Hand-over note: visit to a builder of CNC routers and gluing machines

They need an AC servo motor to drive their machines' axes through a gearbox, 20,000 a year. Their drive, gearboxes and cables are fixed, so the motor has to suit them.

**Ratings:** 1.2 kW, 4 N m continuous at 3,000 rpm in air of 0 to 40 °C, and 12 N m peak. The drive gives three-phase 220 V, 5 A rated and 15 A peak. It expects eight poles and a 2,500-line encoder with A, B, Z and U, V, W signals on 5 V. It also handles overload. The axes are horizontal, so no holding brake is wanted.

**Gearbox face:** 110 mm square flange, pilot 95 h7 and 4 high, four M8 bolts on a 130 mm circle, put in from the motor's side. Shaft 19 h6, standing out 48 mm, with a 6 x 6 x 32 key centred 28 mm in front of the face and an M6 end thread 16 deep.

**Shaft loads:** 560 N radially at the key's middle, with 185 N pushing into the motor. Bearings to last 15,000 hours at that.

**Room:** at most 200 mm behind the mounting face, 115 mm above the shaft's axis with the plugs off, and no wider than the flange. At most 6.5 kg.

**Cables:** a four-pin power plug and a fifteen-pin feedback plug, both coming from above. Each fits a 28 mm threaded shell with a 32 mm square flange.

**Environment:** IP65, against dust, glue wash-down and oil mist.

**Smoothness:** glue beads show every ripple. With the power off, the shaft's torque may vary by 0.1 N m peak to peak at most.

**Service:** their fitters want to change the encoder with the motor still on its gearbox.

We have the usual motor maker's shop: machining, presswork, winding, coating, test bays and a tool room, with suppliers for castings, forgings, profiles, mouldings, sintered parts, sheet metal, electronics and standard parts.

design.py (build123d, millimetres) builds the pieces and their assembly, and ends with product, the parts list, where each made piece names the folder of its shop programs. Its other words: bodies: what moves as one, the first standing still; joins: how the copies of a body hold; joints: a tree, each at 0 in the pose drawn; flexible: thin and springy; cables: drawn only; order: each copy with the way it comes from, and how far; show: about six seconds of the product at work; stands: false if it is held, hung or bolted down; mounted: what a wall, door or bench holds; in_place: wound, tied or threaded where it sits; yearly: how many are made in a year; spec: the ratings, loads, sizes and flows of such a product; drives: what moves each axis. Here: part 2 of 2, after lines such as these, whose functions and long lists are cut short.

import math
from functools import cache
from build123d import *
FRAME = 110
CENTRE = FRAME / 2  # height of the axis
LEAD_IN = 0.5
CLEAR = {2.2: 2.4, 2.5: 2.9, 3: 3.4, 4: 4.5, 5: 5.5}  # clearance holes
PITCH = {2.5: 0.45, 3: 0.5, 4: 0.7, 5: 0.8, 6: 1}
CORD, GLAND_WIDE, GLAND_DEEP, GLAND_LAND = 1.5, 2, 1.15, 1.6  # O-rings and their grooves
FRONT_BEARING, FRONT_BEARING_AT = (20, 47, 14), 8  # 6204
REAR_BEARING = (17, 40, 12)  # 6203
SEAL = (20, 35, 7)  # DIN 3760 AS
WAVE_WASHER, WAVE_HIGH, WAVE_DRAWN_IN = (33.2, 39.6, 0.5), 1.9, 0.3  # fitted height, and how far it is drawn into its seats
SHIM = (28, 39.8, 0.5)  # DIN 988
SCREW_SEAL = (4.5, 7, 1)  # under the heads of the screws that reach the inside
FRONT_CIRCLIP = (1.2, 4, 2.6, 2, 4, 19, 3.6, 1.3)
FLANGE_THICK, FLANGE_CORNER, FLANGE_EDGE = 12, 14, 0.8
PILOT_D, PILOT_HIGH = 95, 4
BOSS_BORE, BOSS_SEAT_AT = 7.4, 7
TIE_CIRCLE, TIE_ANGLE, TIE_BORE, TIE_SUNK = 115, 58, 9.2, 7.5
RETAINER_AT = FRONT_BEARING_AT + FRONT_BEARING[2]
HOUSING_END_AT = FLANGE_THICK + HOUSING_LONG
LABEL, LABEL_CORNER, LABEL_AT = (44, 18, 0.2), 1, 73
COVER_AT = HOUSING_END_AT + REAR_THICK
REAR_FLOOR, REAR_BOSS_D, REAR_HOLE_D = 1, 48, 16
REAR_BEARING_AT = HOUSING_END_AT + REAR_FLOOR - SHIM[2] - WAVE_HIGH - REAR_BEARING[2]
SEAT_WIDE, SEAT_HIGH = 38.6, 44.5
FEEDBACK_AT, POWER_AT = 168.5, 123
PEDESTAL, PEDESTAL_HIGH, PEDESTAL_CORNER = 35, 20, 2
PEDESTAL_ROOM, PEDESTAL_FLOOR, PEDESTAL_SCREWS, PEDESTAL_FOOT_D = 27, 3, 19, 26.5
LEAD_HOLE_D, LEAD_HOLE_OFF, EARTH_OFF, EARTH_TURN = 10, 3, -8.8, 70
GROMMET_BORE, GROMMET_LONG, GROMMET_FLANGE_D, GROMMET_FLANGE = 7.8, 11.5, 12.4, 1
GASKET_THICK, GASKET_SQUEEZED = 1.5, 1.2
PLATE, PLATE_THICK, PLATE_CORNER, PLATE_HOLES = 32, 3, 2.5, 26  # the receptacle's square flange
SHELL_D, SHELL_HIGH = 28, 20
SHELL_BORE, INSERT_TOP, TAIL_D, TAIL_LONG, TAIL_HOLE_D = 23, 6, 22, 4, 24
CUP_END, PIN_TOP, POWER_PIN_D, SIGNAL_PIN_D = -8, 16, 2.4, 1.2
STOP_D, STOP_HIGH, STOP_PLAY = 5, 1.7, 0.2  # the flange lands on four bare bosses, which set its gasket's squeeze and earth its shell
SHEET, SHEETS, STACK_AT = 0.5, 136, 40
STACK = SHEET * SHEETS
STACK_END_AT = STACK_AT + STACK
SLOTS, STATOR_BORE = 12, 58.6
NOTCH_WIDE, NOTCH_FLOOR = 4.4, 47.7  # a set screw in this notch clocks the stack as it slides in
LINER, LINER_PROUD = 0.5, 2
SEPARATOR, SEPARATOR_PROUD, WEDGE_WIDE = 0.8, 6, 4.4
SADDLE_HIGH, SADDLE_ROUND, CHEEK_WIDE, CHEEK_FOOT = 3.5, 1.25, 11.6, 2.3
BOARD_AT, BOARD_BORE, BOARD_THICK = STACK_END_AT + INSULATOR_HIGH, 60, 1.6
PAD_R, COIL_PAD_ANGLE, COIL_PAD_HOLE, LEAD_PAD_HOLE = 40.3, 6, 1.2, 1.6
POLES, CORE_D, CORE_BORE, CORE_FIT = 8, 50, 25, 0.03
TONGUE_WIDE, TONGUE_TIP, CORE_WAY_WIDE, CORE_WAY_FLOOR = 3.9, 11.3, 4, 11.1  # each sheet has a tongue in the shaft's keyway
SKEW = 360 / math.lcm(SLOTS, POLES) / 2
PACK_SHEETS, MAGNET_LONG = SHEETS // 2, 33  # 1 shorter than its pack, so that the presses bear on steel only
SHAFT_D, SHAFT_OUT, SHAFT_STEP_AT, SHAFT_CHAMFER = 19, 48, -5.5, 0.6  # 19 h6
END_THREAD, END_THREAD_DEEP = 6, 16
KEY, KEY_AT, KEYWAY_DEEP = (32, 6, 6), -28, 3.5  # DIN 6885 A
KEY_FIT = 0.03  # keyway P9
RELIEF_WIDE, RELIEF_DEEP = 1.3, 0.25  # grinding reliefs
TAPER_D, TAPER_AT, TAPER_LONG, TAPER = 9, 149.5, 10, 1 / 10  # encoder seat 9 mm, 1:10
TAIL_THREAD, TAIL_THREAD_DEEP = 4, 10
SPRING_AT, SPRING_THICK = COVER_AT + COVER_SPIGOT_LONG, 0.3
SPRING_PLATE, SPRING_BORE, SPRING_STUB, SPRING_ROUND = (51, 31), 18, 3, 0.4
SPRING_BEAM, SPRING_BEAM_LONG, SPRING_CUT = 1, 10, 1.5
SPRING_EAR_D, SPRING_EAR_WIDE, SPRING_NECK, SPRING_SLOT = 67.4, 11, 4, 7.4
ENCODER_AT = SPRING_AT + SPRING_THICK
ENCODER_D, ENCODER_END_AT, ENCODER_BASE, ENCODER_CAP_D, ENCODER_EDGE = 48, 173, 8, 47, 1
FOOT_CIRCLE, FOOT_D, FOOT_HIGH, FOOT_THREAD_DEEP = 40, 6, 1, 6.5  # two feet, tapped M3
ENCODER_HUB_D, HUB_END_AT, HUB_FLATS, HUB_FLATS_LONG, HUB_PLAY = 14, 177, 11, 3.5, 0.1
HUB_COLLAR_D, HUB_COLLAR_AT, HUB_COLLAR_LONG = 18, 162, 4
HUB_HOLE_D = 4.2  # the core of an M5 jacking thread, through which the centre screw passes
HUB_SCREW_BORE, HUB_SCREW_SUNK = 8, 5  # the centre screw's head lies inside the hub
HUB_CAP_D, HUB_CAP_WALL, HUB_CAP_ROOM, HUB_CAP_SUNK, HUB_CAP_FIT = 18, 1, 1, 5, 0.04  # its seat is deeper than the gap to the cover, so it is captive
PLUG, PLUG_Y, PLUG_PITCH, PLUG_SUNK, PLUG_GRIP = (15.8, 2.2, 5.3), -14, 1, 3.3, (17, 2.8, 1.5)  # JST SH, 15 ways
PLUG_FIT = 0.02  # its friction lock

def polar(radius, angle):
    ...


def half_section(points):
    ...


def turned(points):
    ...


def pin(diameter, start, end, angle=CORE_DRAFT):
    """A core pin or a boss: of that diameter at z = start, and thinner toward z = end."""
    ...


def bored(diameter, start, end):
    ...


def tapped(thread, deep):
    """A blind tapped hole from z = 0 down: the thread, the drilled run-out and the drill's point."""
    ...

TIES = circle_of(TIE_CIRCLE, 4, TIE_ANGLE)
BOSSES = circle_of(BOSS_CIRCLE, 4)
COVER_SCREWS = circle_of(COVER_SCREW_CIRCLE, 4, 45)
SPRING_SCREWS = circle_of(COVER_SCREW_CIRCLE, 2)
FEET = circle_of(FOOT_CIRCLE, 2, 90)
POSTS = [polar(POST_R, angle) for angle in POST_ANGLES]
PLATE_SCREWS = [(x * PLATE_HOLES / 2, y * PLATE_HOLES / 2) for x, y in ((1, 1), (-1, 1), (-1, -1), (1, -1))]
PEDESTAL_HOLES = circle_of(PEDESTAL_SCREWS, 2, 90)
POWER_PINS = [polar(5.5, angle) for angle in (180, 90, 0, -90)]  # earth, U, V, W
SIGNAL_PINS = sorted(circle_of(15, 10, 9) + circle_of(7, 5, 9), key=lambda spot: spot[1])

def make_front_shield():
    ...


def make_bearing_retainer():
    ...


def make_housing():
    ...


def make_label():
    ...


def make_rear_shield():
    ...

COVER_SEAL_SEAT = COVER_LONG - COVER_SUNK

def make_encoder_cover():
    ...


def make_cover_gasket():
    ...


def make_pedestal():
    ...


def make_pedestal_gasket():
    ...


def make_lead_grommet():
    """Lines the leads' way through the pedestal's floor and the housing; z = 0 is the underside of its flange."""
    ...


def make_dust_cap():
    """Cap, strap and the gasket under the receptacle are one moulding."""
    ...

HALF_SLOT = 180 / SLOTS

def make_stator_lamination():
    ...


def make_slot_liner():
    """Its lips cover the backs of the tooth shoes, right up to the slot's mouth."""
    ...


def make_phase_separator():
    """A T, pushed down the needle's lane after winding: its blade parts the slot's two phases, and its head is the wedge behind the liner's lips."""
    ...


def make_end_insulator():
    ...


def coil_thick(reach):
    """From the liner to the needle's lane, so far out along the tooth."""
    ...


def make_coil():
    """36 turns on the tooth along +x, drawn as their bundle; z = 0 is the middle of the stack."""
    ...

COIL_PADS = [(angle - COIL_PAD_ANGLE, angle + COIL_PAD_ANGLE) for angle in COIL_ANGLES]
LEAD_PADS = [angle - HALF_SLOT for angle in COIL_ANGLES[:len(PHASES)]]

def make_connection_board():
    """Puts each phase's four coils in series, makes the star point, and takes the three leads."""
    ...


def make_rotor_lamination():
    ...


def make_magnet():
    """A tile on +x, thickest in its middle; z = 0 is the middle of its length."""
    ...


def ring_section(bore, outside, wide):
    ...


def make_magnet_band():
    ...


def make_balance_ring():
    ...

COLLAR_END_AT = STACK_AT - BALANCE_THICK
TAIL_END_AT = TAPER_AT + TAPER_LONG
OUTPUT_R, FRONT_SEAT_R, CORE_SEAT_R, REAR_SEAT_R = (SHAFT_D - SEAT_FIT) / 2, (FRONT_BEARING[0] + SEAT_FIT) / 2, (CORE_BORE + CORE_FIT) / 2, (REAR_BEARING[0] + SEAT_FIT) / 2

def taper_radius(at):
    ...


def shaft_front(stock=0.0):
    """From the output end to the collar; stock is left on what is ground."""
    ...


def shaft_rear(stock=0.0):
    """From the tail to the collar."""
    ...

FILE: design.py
# Grooves: root radius, from, to
FRONT_GROOVES = [(FRONT_CIRCLIP[5] / 2, FRONT_BEARING_AT - FRONT_CIRCLIP[7], FRONT_BEARING_AT), (FRONT_SEAT_R - RELIEF_DEEP, RETAINER_AT - RELIEF_WIDE, RETAINER_AT)]
REAR_GROOVES = [(REAR_SEAT_R - RELIEF_DEEP, REAR_BEARING_AT, REAR_BEARING_AT + RELIEF_WIDE), (CORE_SEAT_R - RELIEF_DEEP, COLLAR_END_AT, COLLAR_END_AT + RELIEF_WIDE)]
# Keyways: middle, length, width, floor. The core's runs out at the rear, where the sheets go on.
KEYWAYS = [(KEY_AT, KEY[0], KEY[1] - KEY_FIT, SHAFT_D / 2 - KEYWAY_DEEP), (STACK_AT + STACK / 2 + 3, STACK + 12, CORE_WAY_WIDE, CORE_WAY_FLOOR)]
END_CENTRE_D, TAIL_CENTRE_D = 7.5, 5  # 60 degree centres, DIN 332 D


def make_shaft():
    with BuildPart() as shaft:
        revolve(half_section([(0, -SHAFT_OUT), *shaft_front(), *shaft_rear()[-2::-1], (0, TAIL_END_AT)]), Axis.Z)
        for root, start, end in FRONT_GROOVES + REAR_GROOVES:
            revolve(half_section([(root, start), (root + 1, start), (root + 1, end), (root, end)]), Axis.Z, mode=Mode.SUBTRACT)
        for end, thread, deep, centre in ((Pos(0, 0, -SHAFT_OUT) * Rot(180, 0, 0), END_THREAD, END_THREAD_DEEP, END_CENTRE_D), (Pos(0, 0, TAIL_END_AT), TAIL_THREAD, TAIL_THREAD_DEEP, TAIL_CENTRE_D)):
            with Locations(end):
                add(tapped(thread, deep), mode=Mode.SUBTRACT)
                add(pin(centre, 0, -centre / 2, 30), mode=Mode.SUBTRACT)
        for middle, long, wide, floor in KEYWAYS:
            with BuildSketch(Plane.YZ.offset(floor)):
                with Locations((0, middle)):
                    SlotOverall(long, wide, rotation=90)
            extrude(amount=wide, mode=Mode.SUBTRACT)
    return shaft.part


# ---- encoder mount
def spring_shape():
    """A flat cross coupling. Each ear and each of the encoder's feet hangs on a pair of thin beams that bend across and are stiff along:
    the encoder follows the shaft's tail sideways at about 0.2 kN/mm, and endways, but doesn't turn."""
    (wide, high), foot = SPRING_PLATE, FOOT_CIRCLE / 2
    window, cut = FOOT_D + 2 * SPRING_BEAM_LONG, SPRING_NECK + 2 * SPRING_BEAM_LONG
    with BuildSketch() as shape:
        Rectangle(FRAME, SPRING_EAR_WIDE)
        Circle(SPRING_EAR_D / 2, mode=Mode.INTERSECT)
        Rectangle(wide + 2 * SPRING_CUT, SPRING_EAR_WIDE, mode=Mode.SUBTRACT)
        Rectangle(wide + 2 * SPRING_CUT, SPRING_NECK)
        Rectangle(wide, high)
        Rectangle(window + 2 * SPRING_STUB, FOOT_CIRCLE + SPRING_BEAM)
        with PolarLocations(high / 2, 2, 90):
            Rectangle(foot - (high + SPRING_BEAM) / 2, window, align=(Align.MIN, Align.CENTER), mode=Mode.SUBTRACT)
        with Locations(*FEET):
            Circle(FOOT_D / 2)
        fillet([v for v in shape.vertices() if min(abs(v.X), abs(v.Y)) > 0.1 and abs(v.Y) != foot], SPRING_ROUND)
        with PolarLocations(wide / 2 - SPRING_BEAM - SPRING_CUT / 2, 2):
            SlotOverall(cut, SPRING_CUT, rotation=90, mode=Mode.SUBTRACT)
    return shape.sketch


def make_spring_mount():
    with BuildPart() as spring:
        with BuildSketch():
            add(spring_shape())
            Circle(SPRING_BORE / 2, mode=Mode.SUBTRACT)
            with Locations(*FEET):
                Circle(CLEAR[3] / 2, mode=Mode.SUBTRACT)
            with Locations(*SPRING_SCREWS):  # slots, to trim the commutation angle
                SlotOverall(SPRING_SLOT, CLEAR[3], rotation=90, mode=Mode.SUBTRACT)
        extrude(amount=SPRING_THICK)
    return spring.part


# ---- bought pieces
def make_socket_screw(d, length):
    head, key = {2.5: (4.5, 2), 3: (5.5, 2.5), 4: (7, 3), 5: (8.5, 4)}[d]
    with BuildPart() as screw:
        revolve(half_section([(0, -length), (0.38 * d, -length), (d / 2, 0.12 * d - length), (d / 2, 0), (head / 2, 0), (head / 2, 0.9 * d), (0.45 * head, d), (0, d)]), Axis.Z)
        with BuildSketch(Plane.XY.offset(d)):
            RegularPolygon(key / 2, 6, major_radius=False)
        extrude(amount=-0.55 * d, mode=Mode.SUBTRACT)
    return screw.part


def make_pan_screw(d, length, point=0.0):
    head, high = {2.2: (4.2, 1.8), 3: (5.6, 2.4)}[d]
    tip = [(0.1 * d, -length), (d / 2, point - length)] if point else [(0.38 * d, -length), (d / 2, 0.12 * d - length)]
    with BuildPart() as screw:
        revolve(half_section([(0, -length), *tip, (d / 2, 0), (head / 2, 0), (head / 2, 0.45 * high), (0.3 * head, high), (0, high)]), Axis.Z)
        with BuildSketch(Plane.XY.offset(high)):
            Rectangle(0.55 * head, 0.2 * d)
            Rectangle(0.2 * d, 0.55 * head)
        extrude(amount=-0.6 * high, mode=Mode.SUBTRACT)
    return screw.part


def ball_track(bore, outside, wide, play=0.0):
    with BuildPart() as track:
        with Locations((0, 0, wide / 2)):
            Torus((bore + outside) / 4, 0.15 * (outside - bore) + play)
    return track.part


def make_set_screw(d, length):
    with BuildPart() as screw:
        revolve(half_section([(0, -length), (0.38 * d, -length), (d / 2, 0.12 * d - length), (d / 2, 0), (0, 0)]), Axis.Z)
        with BuildSketch():
            RegularPolygon(d / 4, 6, major_radius=False)
        extrude(amount=-0.58 * d, mode=Mode.SUBTRACT)
    return screw.part


def make_inner_ring(bore, outside, wide):
    with BuildPart() as ring:
        add(turned(ring_section(bore, bore + 0.32 * (outside - bore), wide)))
        add(ball_track(bore, outside, wide, 0.03), mode=Mode.SUBTRACT)
    return ring.part


def make_outer_ring(bore, outside, wide):
    """With both seals, which lie a little below the faces."""
    # The balls are drawn as one ring
    lip, land, rim = (bore + 0.34 * (outside - bore)) / 2, (bore + 0.78 * (outside - bore)) / 2, outside / 2
    face = [(lip, 0.3), (land, 0.3), (land, 0), (rim - 0.3, 0), (rim, 0.3)]
    with BuildPart() as ring:
        add(turned(face + [(r, wide - z) for r, z in face[::-1]]))
        add(ball_track(bore, outside, wide))
    return ring.part


def make_shaft_seal():
    r, h, w = SEAL[0] / 2, (SEAL[1] - SEAL[0]) / 2, SEAL[2]
    case = [(0.93, 0), (1, 0.1), (1, 0.9), (0.93, 1), (0.76, 1), (0.72, 0.95), (0.72, 0.28)]
    lips = [(0.3, 0.28), (0.25, 0.42), (0.3, 0.56), (0.36, 0.6), (0.41, 0.66), (0.36, 0.8), (0.36, 0.88), (0.3, 0.95), (0.23, 0.95), (0, 0.72), (0.205, 0.28), (0.21, 0.19), (0, 0.1), (0, 0.04), (0.22, 0.02), (0.22, 0)]
    with BuildPart() as seal:
        revolve(half_section([(r + a * h, b * w) for a, b in case] + [(r + a * w, b * w) for a, b in lips]), Axis.Z)
        revolve(half_section([(r + 0.35 * h, 0), (r + 0.4 * h, 0.15 * w), (r + 0.65 * h, 0.15 * w), (r + 0.7 * h, 0)]), Axis.Z, mode=Mode.SUBTRACT)
    return seal.part


def make_o_ring(bore):
    with BuildPart() as ring:
        Torus((bore + CORD) / 2, CORD / 2)
    return ring.part


def make_wave_washer():
    bore, outside, thick = WAVE_WASHER
    wave = (WAVE_HIGH + WAVE_DRAWN_IN - thick) / 2
    edges = [Edge.make_spline([(*polar(d / 2, a), wave + wave * math.cos(math.radians(3 * a))) for a in range(0, 360, 10)], periodic=True) for d in (bore, outside)]
    with BuildPart() as washer:
        extrude(Face.make_surface_from_curves(*edges), amount=thick, dir=(0, 0, 1))
    return washer.part


def make_flat_ring(bore, outside, thick):
    return turned(ring_section(bore, outside, thick))


def make_circlip(thick, lug, back, hole, wide, groove, gap, _):
    inner, across = groove / 2, gap / 2 + wide / 2
    down = math.sqrt((inner + lug - hole) ** 2 - across**2)
    with BuildPart() as ring:
        with BuildSketch():
            with Locations((0, 0.2 * back)):
                Circle(inner + 0.8 * back)
            with Locations((-across, -0.6 * inner), (across, -0.6 * inner)):
                Rectangle(wide, inner + lug, align=(Align.CENTER, Align.MAX))
            Circle(inner + lug, mode=Mode.INTERSECT)
            Circle(inner, mode=Mode.SUBTRACT)
            Rectangle(gap, inner + 2 * lug, align=(Align.CENTER, Align.MAX), mode=Mode.SUBTRACT)
            with Locations((-across, -down), (across, -down)):
                Circle(hole / 2, mode=Mode.SUBTRACT)
        extrude(amount=thick)
    return ring.part


def make_key():
    with BuildPart() as key:
        with BuildSketch():
            SlotOverall(KEY[0], KEY[1])
        extrude(amount=KEY[2])
        chamfer(key.edges().group_by(Axis.Z)[0] + key.edges().group_by(Axis.Z)[-1], 0.3)
    return key.part


def make_receptacle(pins, pin_d):
    """Shell and insert; z = 0 is the underside of the square flange."""
    with BuildPart() as receptacle:
        with BuildSketch():
            RectangleRounded(PLATE, PLATE, PLATE_CORNER)
        extrude(amount=PLATE_THICK)
        revolve(half_section([
            (0, -TAIL_LONG), (TAIL_D / 2, -TAIL_LONG), (TAIL_D / 2, 0), (SHELL_D / 2, 0), (SHELL_D / 2, SHELL_HIGH - 1), (SHELL_D / 2 - 1, SHELL_HIGH),
            (SHELL_BORE / 2, SHELL_HIGH), (SHELL_BORE / 2, INSERT_TOP), (0, INSERT_TOP)]), Axis.Z)
        with Locations((0, SHELL_BORE / 2, INSERT_TOP)):  # the key that clocks the plug
            Box(2, 2.4, SHELL_HIGH - INSERT_TOP - 1, align=(Align.CENTER, Align.CENTER, Align.MIN))
        with Locations(*PLATE_SCREWS):
            Hole(CLEAR[2.5] / 2)
        with Locations(*pins):
            Hole(pin_d / 2)
    return receptacle.part


def make_contact(d):
    """A pin with its solder cup."""
    cup = d / 2 + 0.3
    return turned([(0, CUP_END + 3), (cup - 0.3, CUP_END + 3), (cup - 0.3, CUP_END), (cup, CUP_END), (cup, -TAIL_LONG), (d / 2, -TAIL_LONG), (d / 2, PIN_TOP - d / 2), (d / 5, PIN_TOP), (0, PIN_TOP)])


TAG_RING, TAG_THICK, TAG_BEND, TAG_TAIL, TAG_WIDE, TAG_EYE = 7, 0.3, 5.5, 8.5, 3.5, 1.6


def make_earth_tag():
    with BuildPart() as tag:
        with BuildSketch():
            Circle(TAG_RING / 2)
            Rectangle(TAG_BEND, TAG_WIDE, align=(Align.MIN, Align.CENTER))
            Circle(4.3 / 2, mode=Mode.SUBTRACT)
        extrude(amount=TAG_THICK)
        with BuildSketch(Plane.YZ.offset(TAG_BEND)):
            Rectangle(TAG_WIDE, TAG_TAIL - TAG_WIDE / 2, align=(Align.CENTER, Align.MIN))
            with Locations((0, TAG_TAIL - TAG_WIDE / 2)):
                Circle(TAG_WIDE / 2)
                Circle(TAG_EYE / 2, mode=Mode.SUBTRACT)
        extrude(amount=-TAG_THICK)
    return tag.part


LOCK_WASHER = (4.6, 7.6, 0.9)  # DIN 127 B, pressed flat


def make_lock_washer():
    _, outside, thick = LOCK_WASHER
    with BuildPart() as washer:
        add(make_flat_ring(*LOCK_WASHER))
        with Locations(Pos(outside / 2, 0, thick / 2) * Rot(30, 0, 0)):
            Box(outside / 2, 0.3, 4 * thick, mode=Mode.SUBTRACT)
    return washer.part


def plug_outline(play=0.0):
    long, wide, _ = PLUG
    with BuildSketch() as outline:
        Rectangle(long + play, wide + play)
        with Locations((-long / 3, wide / 2), (long / 3, wide / 2)):  # keys
            Rectangle(0.8 + play, 0.6 + play)
    return outline.sketch


def make_board_plug():
    with BuildPart() as plug:
        extrude(plug_outline(), amount=PLUG[2])
        with Locations((0, 0, PLUG[2])):
            Box(*PLUG_GRIP, align=(Align.CENTER, Align.CENTER, Align.MAX))
    return plug.part


def make_encoder_body():
    """The encoder's closed case, with its board's socket in the cap; z = 0 is the face of its feet."""
    # Its bearings, disc, collimated lamp and board are left undrawn
    long, bore, collar = ENCODER_END_AT - ENCODER_AT, (ENCODER_HUB_D + HUB_PLAY) / 2, HUB_COLLAR_AT - ENCODER_AT
    with BuildPart() as body:
        revolve(half_section([
            (bore, FOOT_HIGH), (ENCODER_D / 2, FOOT_HIGH), (ENCODER_D / 2, ENCODER_BASE), (ENCODER_CAP_D / 2, ENCODER_BASE), (ENCODER_CAP_D / 2, long, ENCODER_EDGE), (bore, long)]), Axis.Z)
        add(bored(HUB_COLLAR_D + HUB_PLAY, collar - HUB_PLAY / 2, collar + HUB_COLLAR_LONG + HUB_PLAY / 2), mode=Mode.SUBTRACT)
        with Locations(*[Pos(x, y, 0) * Rot(180, 0, 0) for x, y in FEET]):
            add(bored(FOOT_D, -FOOT_HIGH, 0))
            add(tapped(3, FOOT_THREAD_DEEP), mode=Mode.SUBTRACT)
        extrude(Pos(0, PLUG_Y, long) * plug_outline(-PLUG_FIT), amount=-PLUG_SUNK, mode=Mode.SUBTRACT)
        add(bored(HUB_CAP_D, long - HUB_CAP_SUNK, long), mode=Mode.SUBTRACT)
    return body.part


def make_encoder_hub():
    """The encoder's steel hollow shaft; z = 0 is the mouth of its taper. A spanner on its flats turns and holds it while the commutation is set."""
    r, long, collar = ENCODER_HUB_D / 2, HUB_END_AT - TAPER_AT, HUB_COLLAR_AT - TAPER_AT
    with BuildPart() as hub:
        revolve(half_section([
            (r, 0), (r, long), (HUB_HOLE_D / 2, long), (HUB_HOLE_D / 2, TAPER_LONG + 1), (taper_radius(TAIL_END_AT + 1), TAPER_LONG + 1),
            (taper_radius(TAPER_AT + 0.3), 0.3), (TAPER_D / 2 + 0.3, 0)]), Axis.Z)
        with Locations((0, 0, collar)):
            add(make_flat_ring(ENCODER_HUB_D, HUB_COLLAR_D, HUB_COLLAR_LONG))
        with BuildSketch(Plane.XY.offset(long)):
            with PolarLocations(HUB_FLATS / 2, 2):
                Rectangle(r, 2 * r, align=(Align.MIN, Align.CENTER))
        extrude(amount=-HUB_FLATS_LONG, mode=Mode.SUBTRACT)
        add(bored(HUB_SCREW_BORE, long - HUB_SCREW_SUNK, long), mode=Mode.SUBTRACT)
    return hub.part


def make_hub_cap():
    """Keeps the slack signal wires off the encoder's turning hub; z = 0 is its mouth."""
    r, bore, ceiling = (HUB_CAP_D + HUB_CAP_FIT) / 2, HUB_CAP_D / 2 - HUB_CAP_WALL, HUB_END_AT + HUB_CAP_ROOM - ENCODER_END_AT + HUB_CAP_SUNK
    top = ceiling + HUB_CAP_WALL
    return turned([(bore, 0), (r - LEAD_IN, 0), (r, LEAD_IN), (r, top, HUB_CAP_WALL), (0, top), (0, ceiling), (bore, ceiling)])


# ---- places
AXIS = Pos(0, 0, CENTRE) * Location(Plane.YZ)
FLIP = Rot(180, 0, 0)
PEDESTAL_PLACE = Pos(POWER_AT, 0, FRAME + GASKET_SQUEEZED)
POWER_SEAT = PEDESTAL_PLACE * Pos(0, 0, PEDESTAL_HIGH)
FEEDBACK_SEAT = Pos(FEEDBACK_AT, 0, CENTRE + SEAT_HIGH)
POWER_PLACE, FEEDBACK_PLACE = (seat * Pos(0, 0, STOP_HIGH) for seat in (POWER_SEAT, FEEDBACK_SEAT))
TAG_PLACE = PEDESTAL_PLACE * Pos(EARTH_OFF, 0, PEDESTAL_FLOOR) * Rot(0, 0, EARTH_TURN)
GLAND_MIDDLE = GLAND_LAND + GLAND_WIDE / 2
BOARD_TOP_AT = BOARD_AT + BOARD_THICK
PLUG_AT = ENCODER_END_AT - PLUG_SUNK


def at(along, spot=(0, 0), turn=0):
    """On the motor's axis, so far behind the mounting face."""
    return AXIS * Pos(*spot, along) * Rot(0, 0, turn)


COVER_SCREW_SEATS = [at(COVER_AT + COVER_SEAL_SEAT, spot) for spot in COVER_SCREWS]
RETAINER_SCREW_SEATS = [at(BOSS_SEAT_AT, spot) * FLIP for spot in BOSSES]
PACKS = [at(STACK_AT + STACK / 2) * FLIP, at(STACK_AT + STACK / 2)]  # the halves of the rotor's core lie back to back
ROWS = [pack * Pos(0, 0, STACK / 4) * Rot(0, 0, SKEW / 2) for pack in PACKS]


if __name__ == "__main__":
    stator_sheet, rotor_sheet, liner, insulator, coil = make_stator_lamination(), make_rotor_lamination(), make_slot_liner(), make_end_insulator(), make_coil()
    magnet, balance_ring, cap, body_ring = make_magnet(), make_balance_ring(), make_dust_cap(), make_o_ring(95)
    tie_screw, retainer_screw, cover_screw = make_socket_screw(5, 16), make_socket_screw(4, 20), make_socket_screw(4, 35)
    plate_screw, pedestal_screw, screw_seal = make_socket_screw(2.5, 8), make_socket_screw(3, 10), make_flat_ring(*SCREW_SEAL)
    mount_screw, board_screw, separator = make_pan_screw(3, 6), make_pan_screw(2.2, 6.5, 1.8), make_phase_separator()
    power_pin, signal_pin = make_contact(POWER_PIN_D), make_contact(SIGNAL_PIN_D)
    assembly = Compound(children=[
        at(FLANGE_THICK) * make_housing(),  # Housing-1
        at(0) * make_front_shield(),  # Front shield-1
        at(HOUSING_END_AT) * make_rear_shield(),  # Rear shield-1
        at(COVER_AT) * make_encoder_cover(),  # Encoder cover-1
        *[at(TIE_SUNK, spot) * FLIP * tie_screw for spot in TIES],  # Front screw
        *[at(COVER_AT, spot) * tie_screw for spot in TIES],  # Rear screw
        *[place * screw_seal for place in COVER_SCREW_SEATS + RETAINER_SCREW_SEATS],  # Screw seal
        *[place * Pos(0, 0, SCREW_SEAL[2]) * cover_screw for place in COVER_SCREW_SEATS],  # Cover screw
        *[at(along) * body_ring for along in (FLANGE_THICK + GLAND_MIDDLE, HOUSING_END_AT - GLAND_MIDDLE)],  # Shield O-ring
        at(COVER_AT) * make_cover_gasket(),  # Cover gasket-1
        Pos(LABEL_AT, 0, FRAME) * make_label(),  # Label-1
        *[at(STACK_AT + k * SHEET) * stator_sheet for k in range(SHEETS)],  # Stator lamination
        Pos(LABEL_AT, 0, CENTRE + NOTCH_FLOOR + 6) * make_set_screw(4, 6),  # Stator screw-1
        *[at(STACK_AT - LINER_PROUD, turn=HALF_SLOT + k * 360 / SLOTS) * liner for k in range(SLOTS)],  # Slot liner
        *[place * insulator for place in (at(STACK_AT) * FLIP, at(STACK_END_AT))],  # End insulator
        *[at(STACK_AT + STACK / 2, turn=k * 360 / SLOTS) * coil for k in range(SLOTS)],  # Coil
        *[at(STACK_AT - SEPARATOR_PROUD, turn=HALF_SLOT + k * 360 / SLOTS) * separator for k in range(SLOTS)],  # Phase separator
        at(BOARD_AT) * make_connection_board(),  # Connection board-1
        *[at(BOARD_TOP_AT, spot) * board_screw for spot in POSTS],  # Board screw
        at(0) * make_shaft(),  # Shaft-1
        at(KEY_AT) * Pos(SHAFT_D / 2 - KEYWAY_DEEP, 0, 0) * Rot(0, 90, 0) * make_key(),  # Key-1
        *[pack * Pos(0, 0, k * SHEET) * rotor_sheet for pack in PACKS for k in range(PACK_SHEETS)],  # Rotor lamination
        *[row * Rot(0, 0, k * 360 / POLES) * magnet for row in ROWS for k in range(0, POLES, 2)],  # North magnet
        *[row * Rot(0, 0, k * 360 / POLES) * magnet for row in ROWS for k in range(1, POLES, 2)],  # South magnet
        at(STACK_AT) * make_magnet_band(),  # Magnet band-1
        *[place * balance_ring for place in (at(STACK_AT) * FLIP, at(STACK_END_AT))],  # Balance ring
        at(-PILOT_HIGH) * make_shaft_seal(),  # Shaft seal-1
        at(FRONT_BEARING_AT - FRONT_CIRCLIP[0]) * make_circlip(*FRONT_CIRCLIP),  # Shaft circlip-1
        at(FRONT_BEARING_AT) * make_inner_ring(*FRONT_BEARING),  # Front bearing inner-1
        at(FRONT_BEARING_AT) * make_outer_ring(*FRONT_BEARING),  # Front bearing outer-1
        at(RETAINER_AT) * make_bearing_retainer(),  # Bearing retainer-1
        *[place * Pos(0, 0, SCREW_SEAL[2]) * retainer_screw for place in RETAINER_SCREW_SEATS],  # Retainer screw
        at(REAR_BEARING_AT) * make_inner_ring(*REAR_BEARING),  # Rear bearing inner-1
        at(REAR_BEARING_AT) * make_outer_ring(*REAR_BEARING),  # Rear bearing outer-1
        at(REAR_BEARING_AT + REAR_BEARING[2] - WAVE_DRAWN_IN / 2) * make_wave_washer(),  # Wave washer-1
        at(HOUSING_END_AT + REAR_FLOOR - SHIM[2]) * make_flat_ring(*SHIM),  # Shim-1
        Pos(POWER_AT, 0, FRAME) * make_pedestal_gasket(),  # Pedestal gasket-1
        PEDESTAL_PLACE * make_pedestal(),  # Pedestal-1
        *[PEDESTAL_PLACE * Pos(*spot, PEDESTAL_FLOOR) * pedestal_screw for spot in PEDESTAL_HOLES],  # Pedestal screw
        PEDESTAL_PLACE * Pos(LEAD_HOLE_OFF, 0, PEDESTAL_FLOOR) * make_lead_grommet(),  # Lead grommet-1
        TAG_PLACE * make_earth_tag(),  # Earth tag-1
        TAG_PLACE * Pos(0, 0, TAG_THICK) * make_lock_washer(),  # Earth washer-1
        TAG_PLACE * Pos(0, 0, TAG_THICK + LOCK_WASHER[2]) * make_socket_screw(4, 12),  # Earth screw-1
        POWER_PLACE * make_receptacle(POWER_PINS, POWER_PIN_D),  # Power receptacle-1
        *[POWER_PLACE * Pos(*spot) * power_pin for spot in POWER_PINS],  # Power contact
        FEEDBACK_PLACE * make_receptacle(SIGNAL_PINS, SIGNAL_PIN_D),  # Feedback receptacle-1
        *[FEEDBACK_PLACE * Pos(*spot) * signal_pin for spot in SIGNAL_PINS],  # Signal contact
        *[seat * cap for seat in (POWER_SEAT, FEEDBACK_SEAT)],  # Dust cap
        *[place * Pos(*spot, PLATE_THICK) * plate_screw for place in (POWER_PLACE, FEEDBACK_PLACE) for spot in PLATE_SCREWS],  # Receptacle screw
        at(SPRING_AT) * make_spring_mount(),  # Spring mount-1
        *[at(ENCODER_AT, spot) * mount_screw for spot in SPRING_SCREWS],  # Mount screw
        *[at(SPRING_AT, spot) * FLIP * mount_screw for spot in FEET],  # Encoder body screw
        at(ENCODER_AT) * make_encoder_body(),  # Encoder body-1
        at(TAPER_AT) * make_encoder_hub(),  # Encoder hub-1
        at(HUB_END_AT - HUB_SCREW_SUNK) * make_socket_screw(4, 20),  # Centre screw-1
        at(ENCODER_END_AT - HUB_CAP_SUNK) * make_hub_cap(),  # Hub cap-1
        at(PLUG_AT, (0, PLUG_Y)) * make_board_plug(),  # Board plug-1
    ])


# ---- wiring
def on_axis(radius, angle, along, outward=0.0, around=0.0, rearward=0.0):
    """A cable's point and heading, about the motor's axis."""
    (y, z), (oy, oz), (ay, az) = polar(radius, angle), polar(outward, angle), polar(around, angle + 90)
    return ["frame", [along, y, CENTRE + z], [rearward, oy + ay, oz + az]]


def on_part(place, spot, heading):
    """A cable's point and heading, in a piece's own coordinates."""
    start, ahead = ((place * Pos(*point)).position for point in (spot, Vector(spot) + Vector(heading)))
    return ["frame", list(start), list(ahead - start)]


def wire(d, colour, *points):
    return {"d": d, "finish": f"{colour} plastic", "through": list(points)}


LEAD_D, WINDING_D, SIGNAL_D = 2, 1, 0.8  # 1 mm2 leads, enamelled winding wire, AWG 30
LEAD_COLOURS = ["yellow", "green", "blue"]


def coil_end(angle):
    """From the coil's rear end straight back through its pad."""
    crown = STACK_END_AT + SADDLE_HIGH + coil_thick(PAD_R)
    return {"d": WINDING_D, "finish": "copper", "through": [on_axis(PAD_R, angle, along, rearward=1) for along in (crown - 0.5, BOARD_TOP_AT)]}


def phase_lead(colour, contact, pad):
    """From its solder cup through the grommet to its pad just below. It has no slack that could reach the rotor:
    it comes soldered to the receptacle, and is soldered to the board from the open rear."""
    x, y = POWER_PINS[contact]
    in_grommet = (LEAD_HOLE_OFF - 0.4 * x, 0.4 * y)
    way = [on_part(POWER_PLACE, (x, y, CUP_END + 1), (0, 0, -1)), *[on_part(PEDESTAL_PLACE, (*in_grommet, z), (0, 0, -1)) for z in (PEDESTAL_FLOOR, PEDESTAL_FLOOR - GROMMET_LONG)]]
    if pad - 90 > 2 * HALF_SLOT:  # the farthest pad is reached along the board
        way += [on_axis(PAD_R - 0.5, angle, POWER_AT + in_grommet[0] + 1, around=1) for angle in (pad - 32, pad - 11)]
    return wire(LEAD_D, colour, *way, on_axis(PAD_R, pad, BOARD_TOP_AT - 0.2, rearward=-1))


def signal_wire(way, colour):
    """From the plug to its solder cup, in a bundle half round the encoder: the cover can be drawn back 50 to reach the plug."""
    across, (x, y), top = (way - len(SIGNAL_PINS) // 2) * PLUG_PITCH, SIGNAL_PINS[way], PLUG_AT + PLUG[2]
    radius, level, cup = 18.7 + 0.9 * (way // 3), top + 3.4 + 0.9 * (way % 3), FEEDBACK_AT + x
    return wire(
        SIGNAL_D, colour, on_part(at(0), (across, PLUG_Y, top - 0.2), (0, 0, 1)),
        on_part(at(0), (across - 3.4, PLUG_Y - 0.8, level), (-1, -0.1, 0)), *[on_axis(radius, angle, level, around=-1) for angle in (206, 170, 135)],
        on_part(at(0), ((y - 9) / 2, 28, (level + cup) / 2 + 1), (0.3, 0.7, (cup - level) / 14)), on_part(FEEDBACK_PLACE, (x, y, CUP_END + 1), (0, 0, 1)))


EARTH_LOOP = PEDESTAL_FLOOR + 5
earth_wire = wire(
    LEAD_D, "green-yellow", on_part(POWER_PLACE, (*POWER_PINS[0], CUP_END + 1), (0, 0, -1)), on_part(PEDESTAL_PLACE, (-3.2, -7.4, EARTH_LOOP - 0.1), (0.62, -0.78, 0)),
    *[on_part(PEDESTAL_PLACE, (*polar(10, angle), EARTH_LOOP + rise), (*polar(1, angle + 90), 0)) for angle, rise in ((-48, 0), (20, 0.5), (85, 1.5))],
    on_part(TAG_PLACE, (TAG_BEND, 0, TAG_TAIL - TAG_WIDE / 2), (-1, 0, 0)))
SIGNAL_COLOURS = ["grey", "red", "black", "blue", "green", "yellow", "dark blue", "dark green", "orange", "brown", "grey", "white", "dark brown", "dark grey", "purple"]


def copies(name, count):
    return [f"{name}-{k + 1}" for k in range(count)]


def put(names, way, travel):
    return {"put": [names] if isinstance(names, str) else names, "from": way, "travel": travel}


def stack(sheets, way):
    return [{"put": sheets[:1]}, *[put(sheet, way, 2) for sheet in sheets[1:]]]


FRONT, REAR, UP = [-1, 0, 0], [1, 0, 0], [0, 0, 1]
STATOR_SHEETS, ROTOR_SHEETS = copies("Stator lamination", SHEETS), copies("Rotor lamination", SHEETS)
MAGNETS = copies("North magnet", POLES) + copies("South magnet", POLES)
CORES = [ROTOR_SHEETS[:PACK_SHEETS], ROTOR_SHEETS[PACK_SHEETS:]]
MAGNET_ROW = [[f"{pole} magnet-{row * POLES // 2 + k + 1}" for pole in ("North", "South") for k in range(POLES // 2)] for row in range(len(CORES))]
ENCODER_UNIT = "hollow-shaft optical servo encoder, 48 mm, taper bore 9 mm 1:10, 2500 lines, A B Z and 8-pole U V W, RS-422, 5 V 0.2 A, -20 to 105 C"
POWER_UNIT = "square-flange circular receptacle, 28 mm shell, 4 pins, 500 V 25 A, IP65"
FEEDBACK_UNIT = "square-flange circular receptacle, 28 mm shell, 15 pins, 50 V 3 A, IP65"
CAST = {"material": "aluminium A380", "finish": "black paint"}

product = {
    "name": "AC servo motor, 110 frame, 1.2 kW",
    "yearly": 20000,

    "pieces": {
        "Housing": {"folder": "housing", "material": "aluminium 6063-T6", "finish": "black paint"},
        "Front shield": {"folder": "front_shield", "material": "aluminium A380", "finish": "aluminium", "inside": "black paint"},
        "Rear shield": {"folder": "rear_shield", **CAST},
        "Encoder cover": {"folder": "encoder_cover", **CAST},
        "Pedestal": {"folder": "pedestal", **CAST},
        "Shaft": {"folder": "shaft", "material": "steel C45", "finish": "bright steel"},
        "Stator lamination": {"folder": "stator_lamination", "material": "electrical steel M400-50A", "finish": "grey steel"},
        "Rotor lamination": {"folder": "rotor_lamination", "material": "electrical steel M400-50A", "finish": "grey steel"},
        "Slot liner": {"folder": "slot_liner", "material": "PET", "finish": "white plastic"},
        "Phase separator": {"folder": "phase_separator", "material": "PET", "finish": "white plastic"},
        "Connection board": {"folder": "connection_board", "material": "FR4", "finish": "green plastic"},
        "End insulator": {"folder": "end_insulator", "material": "PA6-GF30 V0", "finish": "#e8dcb8 plastic"},
        "Balance ring": {"folder": "balance_ring", "material": "aluminium 6061-T6", "finish": "aluminium"},
        "Bearing retainer": {"folder": "bearing_retainer", "material": "structural steel S355", "finish": "zinc steel"},
        "Pedestal gasket": {"folder": "pedestal_gasket", "material": "rubber NBR", "finish": "black rubber"},
        "Cover gasket": {"folder": "cover_gasket", "material": "rubber NBR", "finish": "black rubber"},
        "Lead grommet": {"folder": "lead_grommet", "material": "rubber NBR", "finish": "black rubber"},
        "Dust cap": {"folder": "dust_cap", "material": "rubber NBR", "finish": "black rubber"},
        "Label": {"folder": "label", "material": "PET", "finish": "white plastic"},
        "Spring mount": {"folder": "spring_mount", "material": "stainless spring steel 301", "finish": "stainless steel"},
        # Only the wire and the tape are bought: the maker winds and cures coils and band, which are drawn as solids
        "Coil": {"bought": "enamelled copper wire 0.95 mm, class F, 36 turns as a motor stator coil, 5 A", "material": "copper", "finish": "copper", "grams": 42},
        "North magnet": {"bought": "NdFeB arc magnet N42SH, R25 x 3.5 x 33, crown R16, 38 deg, north out", "material": "NdFeB", "finish": "nickel", "grams": 13.1},
        "South magnet": {"bought": "NdFeB arc magnet N42SH, R25 x 3.5 x 33, crown R16, 38 deg, south out", "material": "NdFeB", "finish": "nickel", "grams": 13.1},
        "Magnet band": {"bought": "epoxy glass banding tape, three layers of 0.1", "material": "glass fibre", "finish": "#d8cf9a plastic", "grams": 6.8},
        "Front bearing inner": {"bought": "BEARING 6204"},
        "Front bearing outer": {"bought": "BEARING 6204"},
        "Rear bearing inner": {"bought": "BEARING 6203"},
        "Rear bearing outer": {"bought": "BEARING 6203"},
        "Encoder body": {
            "bought": ENCODER_UNIT, "material": "aluminium", "finish": "aluminium", "grams": 70,
            "threads": [{"male": False, "d": 3, "pitch": PITCH[3], "from": [x, y, 0], "to": [x, y, FOOT_THREAD_DEEP]} for x, y in FEET]},
        "Encoder hub": {"bought": ENCODER_UNIT, "material": "stainless steel", "finish": "stainless steel", "grams": 28},
        "Hub cap": {"bought": "push-in hub cap, 18 x 11, nylon", "material": "nylon", "finish": "black plastic", "grams": 0.9},  # comes with the encoder
        "Shaft seal": {"bought": "rotary shaft seal 20 x 35 x 7, type AS, nbr", "material": "rubber", "finish": "black rubber", "grams": 10},
        "Shield O-ring": {"bought": "ORING 95x1.5"},
        "Screw seal": {"bought": "bonded seal M4, 4.5 x 7 x 1, nitrile, 400 bar", "material": "steel and rubber NBR", "finish": "zinc steel", "grams": 0.15},
        "Wave washer": {"bought": "wave spring washer for bearing 6203, 39.6 x 33.2 x 0.5, 70 N", "material": "spring steel", "finish": "bright steel", "grams": 1.4, "flexible": True},
        "Shim": {"bought": "shim ring DIN 988 28 x 40 x 0.5, steel", "material": "steel strip, cold rolled", "finish": "steel", "grams": 2.5},
        "Shaft circlip": {"bought": "shaft circlip DIN 471 20 x 1.2, groove 19 x 1.3", "material": "spring steel", "finish": "blackened spring steel", "grams": 1.3, "flexible": True},
        "Key": {"bought": "parallel key DIN6885 A 6 x 6 x 32, steel C45", "material": "steel C45", "finish": "bright steel", "grams": 8.7},
        # A zinc shell and a plastic insert are one solid, and the coupling thread is drawn plain
        "Power receptacle": {"bought": POWER_UNIT, "material": "zinc", "finish": "black paint", "grams": 38},
        "Power contact": {"bought": POWER_UNIT, "material": "brass", "finish": "gold", "grams": 1},
        "Feedback receptacle": {"bought": FEEDBACK_UNIT, "material": "zinc", "finish": "black paint", "grams": 38},
        "Signal contact": {"bought": FEEDBACK_UNIT, "material": "brass", "finish": "gold", "grams": 0.25},
        "Earth tag": {"bought": "solder tag M4, tail bent up 90 deg", "material": "brass, tinned", "finish": "tinned", "grams": 0.15},
        "Earth washer": {"bought": "spring lock washer M4, DIN 127 B, 4.1 x 7.6 x 0.9", "material": "zinc steel", "finish": "zinc steel", "grams": 0.2},
        "Board plug": {"bought": "JST SH plug SHR-15V-S, 15 ways, keyed, 1 A", "material": "nylon", "finish": "white plastic", "grams": 0.3},
        # Screws go in with thread locker, which also seals the stator screw; the earth screw is locked by its spring washer. No join lists it
        "Stator screw": {"bought": "ISO4026 M4x6"},
        "Front screw": {"bought": "ISO4762 M5x16"},
        "Rear screw": {"bought": "ISO4762 M5x16"},
        "Retainer screw": {"bought": "ISO4762 M4x20"},
        "Cover screw": {"bought": "ISO4762 M4x35"},
        "Pedestal screw": {"bought": "ISO4762 M3x10"},
        "Earth screw": {"bought": "ISO4762 M4x12"},
        "Receptacle screw": {"bought": "ISO4762 M2.5x8"},
        "Centre screw": {"bought": "ISO4762 M4x20"},
        "Mount screw": {"bought": "ISO7045 M3x6"},
        "Encoder body screw": {"bought": "ISO7045 M3x6"},
        "Board screw": {"bought": "TAPPING 2.2x6.5"},
    },
    "bodies": {
        "frame": ["Housing-1"],
        "rotor": [
            "Shaft-1", "Key-1", *ROTOR_SHEETS, *MAGNETS, "Magnet band-1", *copies("Balance ring", 2), "Shaft circlip-1", "Front bearing inner-1", "Rear bearing inner-1",
            "Encoder hub-1", "Centre screw-1"],
    },
    "joins": [
        *[[a, b, "press"] for sheets in (STATOR_SHEETS, *CORES) for a, b in zip(sheets, sheets[1:])],  # the die clinches each peg into the next sheet's pit
        *[[sheet, "Housing-1", "press"] for sheet in STATOR_SHEETS],
        *[[sheet, "Shaft-1", "press"] for sheet in ROTOR_SHEETS],
        *[[coil_name, end, "tie"] for coil_name in copies("Coil", SLOTS) for end in copies("End insulator", 2)],  # wound over both, and varnished
        *[[*pair, "glue"] for pair in zip(copies("Phase separator", SLOTS), copies("Slot liner", SLOTS))],  # by the winding's varnish
        *[[name, core[PACK_SHEETS // 2], "glue"] for core, row in zip(CORES, MAGNET_ROW) for name in row],  # bonded to every sheet under it
        *[["Magnet band-1", name, "glue"] for name in MAGNETS],
        *[[name, "Shaft-1", "press"] for name in (*copies("Balance ring", 2), "Front bearing inner-1", "Rear bearing inner-1")],
        ["Key-1", "Shaft-1", "press"],
        # The contacts come fixed in their inserts; drawn size on size
        *[[name, "Power receptacle-1", "press"] for name in copies("Power contact", len(POWER_PINS))],
        *[[name, "Feedback receptacle-1", "press"] for name in copies("Signal contact", len(SIGNAL_PINS))],
        ["Shaft seal-1", "Front shield-1", "press"],  # its rubber case is sold 0.2 over; drawn size on size
        ["Lead grommet-1", "Housing-1", "press"],
        ["Board plug-1", "Encoder body-1", "press"],  # held by its friction lock, and pulled by hand
        ["Hub cap-1", "Encoder body-1", "press"],
        ["Label-1", "Housing-1", "glue"],
    ],
    "joints": [{"name": "shaft", "type": "hinge", "on": "frame", "moves": "rotor", "at": [0, 0, CENTRE], "axis": REAR}],
    "drives": [{"joint": "shaft", "by": ["Coil-1", "North magnet-1"], "rated": 4, "peak": 12, "speed": 18000, "brake": False}],
    # Power: three-phase 220 V from the outside drive, 5 A rated and 15 A peak, on the 25 A receptacle (1 earth, 2 U, 3 V, 4 W).
    #   1 mm2 leads, U yellow, V green, W blue, reach the connection board, which puts four coils in series and makes the star point.
    #   The earth lead ends on a tag under its own screw and spring washer; tag, pedestal, housing and the receptacle's shell meet on bare faces.
    # Feedback: 5 V, 0.2 A from the drive, on the 15-pin receptacle (1 shield, 2 +5 V, 3 0 V, 4-9 A B Z, 10-15 U V W as RS-422 pairs).
    #   Fifteen wires reach the encoder's plug.
    # There is no brake, fan or stop button: the drive limits the current and cuts it.
    "cables": [
        *[phase_lead(colour, k + 1, LEAD_PADS[k]) for k, colour in enumerate(LEAD_COLOURS)], earth_wire,
        *[coil_end(angle) for ends in COIL_PADS for angle in ends],
        *[signal_wire(way, colour) for way, colour in enumerate(SIGNAL_COLOURS)],
    ],
    "order": [
        {"group": "stator", "steps": [
            *stack(STATOR_SHEETS, REAR), put(copies("Slot liner", SLOTS), REAR, 78), put("End insulator-1", FRONT, 15), put("End insulator-2", REAR, 15),
            {"put": copies("Coil", SLOTS), "in_place": "wound"}, put(copies("Phase separator", SLOTS), REAR, 88),
            put("Connection board-1", REAR, 8), put(copies("Board screw", len(POSTS)), REAR, 10)]},
        {"group": "front core", "steps": [*stack(CORES[0], FRONT), put(MAGNET_ROW[0], FRONT, 39)]},
        {"group": "rear core", "steps": [*stack(CORES[1], REAR), put(MAGNET_ROW[1], REAR, 39)]},
        # The front bearing is clamped in its shield on the bench, where the retainer is in reach and in view
        {"group": "front end", "steps": [
            {"put": ["Front shield-1"]}, put(["Front bearing inner-1", "Front bearing outer-1"], REAR, 20), put("Bearing retainer-1", REAR, 10),
            put(copies("Screw seal", 8)[4:], FRONT, 15), put(copies("Retainer screw", 4), FRONT, 35), put("Shield O-ring-1", REAR, 20)]},
        # A sleeve through the seal's bore presses on the front bearing's inner ring
        {"group": "rotor unit", "steps": [
            {"put": ["Shaft-1"]}, put("Balance ring-1", REAR, 128), put("@front core", REAR, 123), put("@rear core", REAR, 89),
            put("Balance ring-2", REAR, 55), {"put": ["Magnet band-1"], "in_place": "wound"}, put(["Rear bearing inner-1", "Rear bearing outer-1"], REAR, 35),
            put("@front end", FRONT, 80), put("Shaft circlip-1", FRONT, 60)]},
        {"group": "rear end", "steps": [
            {"put": ["Rear shield-1"]}, put("Shield O-ring-2", FRONT, 15), put("Shim-1", FRONT, 20), put("Wave washer-1", FRONT, 20)]},
        {"group": "encoder", "steps": [{"put": ["Encoder body-1", "Encoder hub-1"]}, put("Spring mount-1", FRONT, 8), put(copies("Encoder body screw", 2), FRONT, 10)]},
        # Each dust cap is swung aside on its strap while its receptacle and screws go in
        {"group": "cover unit", "steps": [
            {"put": ["Encoder cover-1"]}, put("Dust cap-2", UP, 10), put(["Feedback receptacle-1", *copies("Signal contact", 15)], UP, 35), put(copies("Receptacle screw", 8)[4:], UP, 25)]},
        {"put": ["Housing-1"]},
        put("Stator screw-1", UP, 10),  # left a half turn short, as a guide key, until the stator is in
        put("@stator", FRONT, 123),  # into the housing at 200 C, against its shoulder
        put("Pedestal gasket-1", UP, 10),
        put("Pedestal-1", UP, 10),
        put(copies("Pedestal screw", 2), UP, 30),
        put("Lead grommet-1", UP, 30),
        put("Earth tag-1", UP, 25),
        put("Earth washer-1", UP, 25),
        put("Earth screw-1", UP, 30),
        put("Dust cap-1", UP, 10),
        put(["Power receptacle-1", *copies("Power contact", 4)], UP, 35),  # its leads are then soldered to the board, from the open rear
        put(copies("Receptacle screw", 4), UP, 25),
        put("@rear end", REAR, 35),  # from below, with the axis upright, so that shim and wave washer lie in their pocket until the rotor is in
        put(copies("Rear screw", 4), REAR, 25),
        put("@rotor unit", FRONT, 153),
        put(copies("Front screw", 4), FRONT, 30),
        put("Shaft seal-1", FRONT, 55),
        put("Key-1", [0, 1, 0], 10),
        put("Cover gasket-1", REAR, 15),
        put("@encoder", REAR, 15),
        put(copies("Mount screw", 2), REAR, 30),
        put("Board plug-1", REAR, 8),
        put("Centre screw-1", REAR, 30),  # direct current locks the rotor, and the hub is turned by its flats to the U edge and held there
        put("Hub cap-1", REAR, 15),
        put("@cover unit", REAR, 35),
        put(copies("Screw seal", 4), REAR, 8),
        put(copies("Cover screw", 4), REAR, 42),
        put("Label-1", UP, 5),
    ],
    "show": [{"move": {"shaft": 90}, "seconds": 1}, {"move": {"shaft": -180}, "seconds": 1.5}, {"move": {"shaft": 1440}, "seconds": 3.5, "steady": True}],
    "stands": False,
    "mounted": ["Front shield-1"],
    "spec": {
        "size": [234, 110, 155.5], "grams": 5900, "volts": 220, "watts": 1200, "ip": 65,
        "mates": [["Front shield-1", "PCD 130"], ["Shaft-1", "M6"]],
        "loads": [
            {"joint": "shaft", "newton_metres": 12}, {"on": "Shaft-1", "newtons": 560, "way": [0, 0, -1], "at": [KEY_AT, 0, CENTRE]},
            {"on": "Shaft-1", "newtons": 185, "way": REAR, "at": [-SHAFT_OUT, 0, CENTRE]}],
    },
}
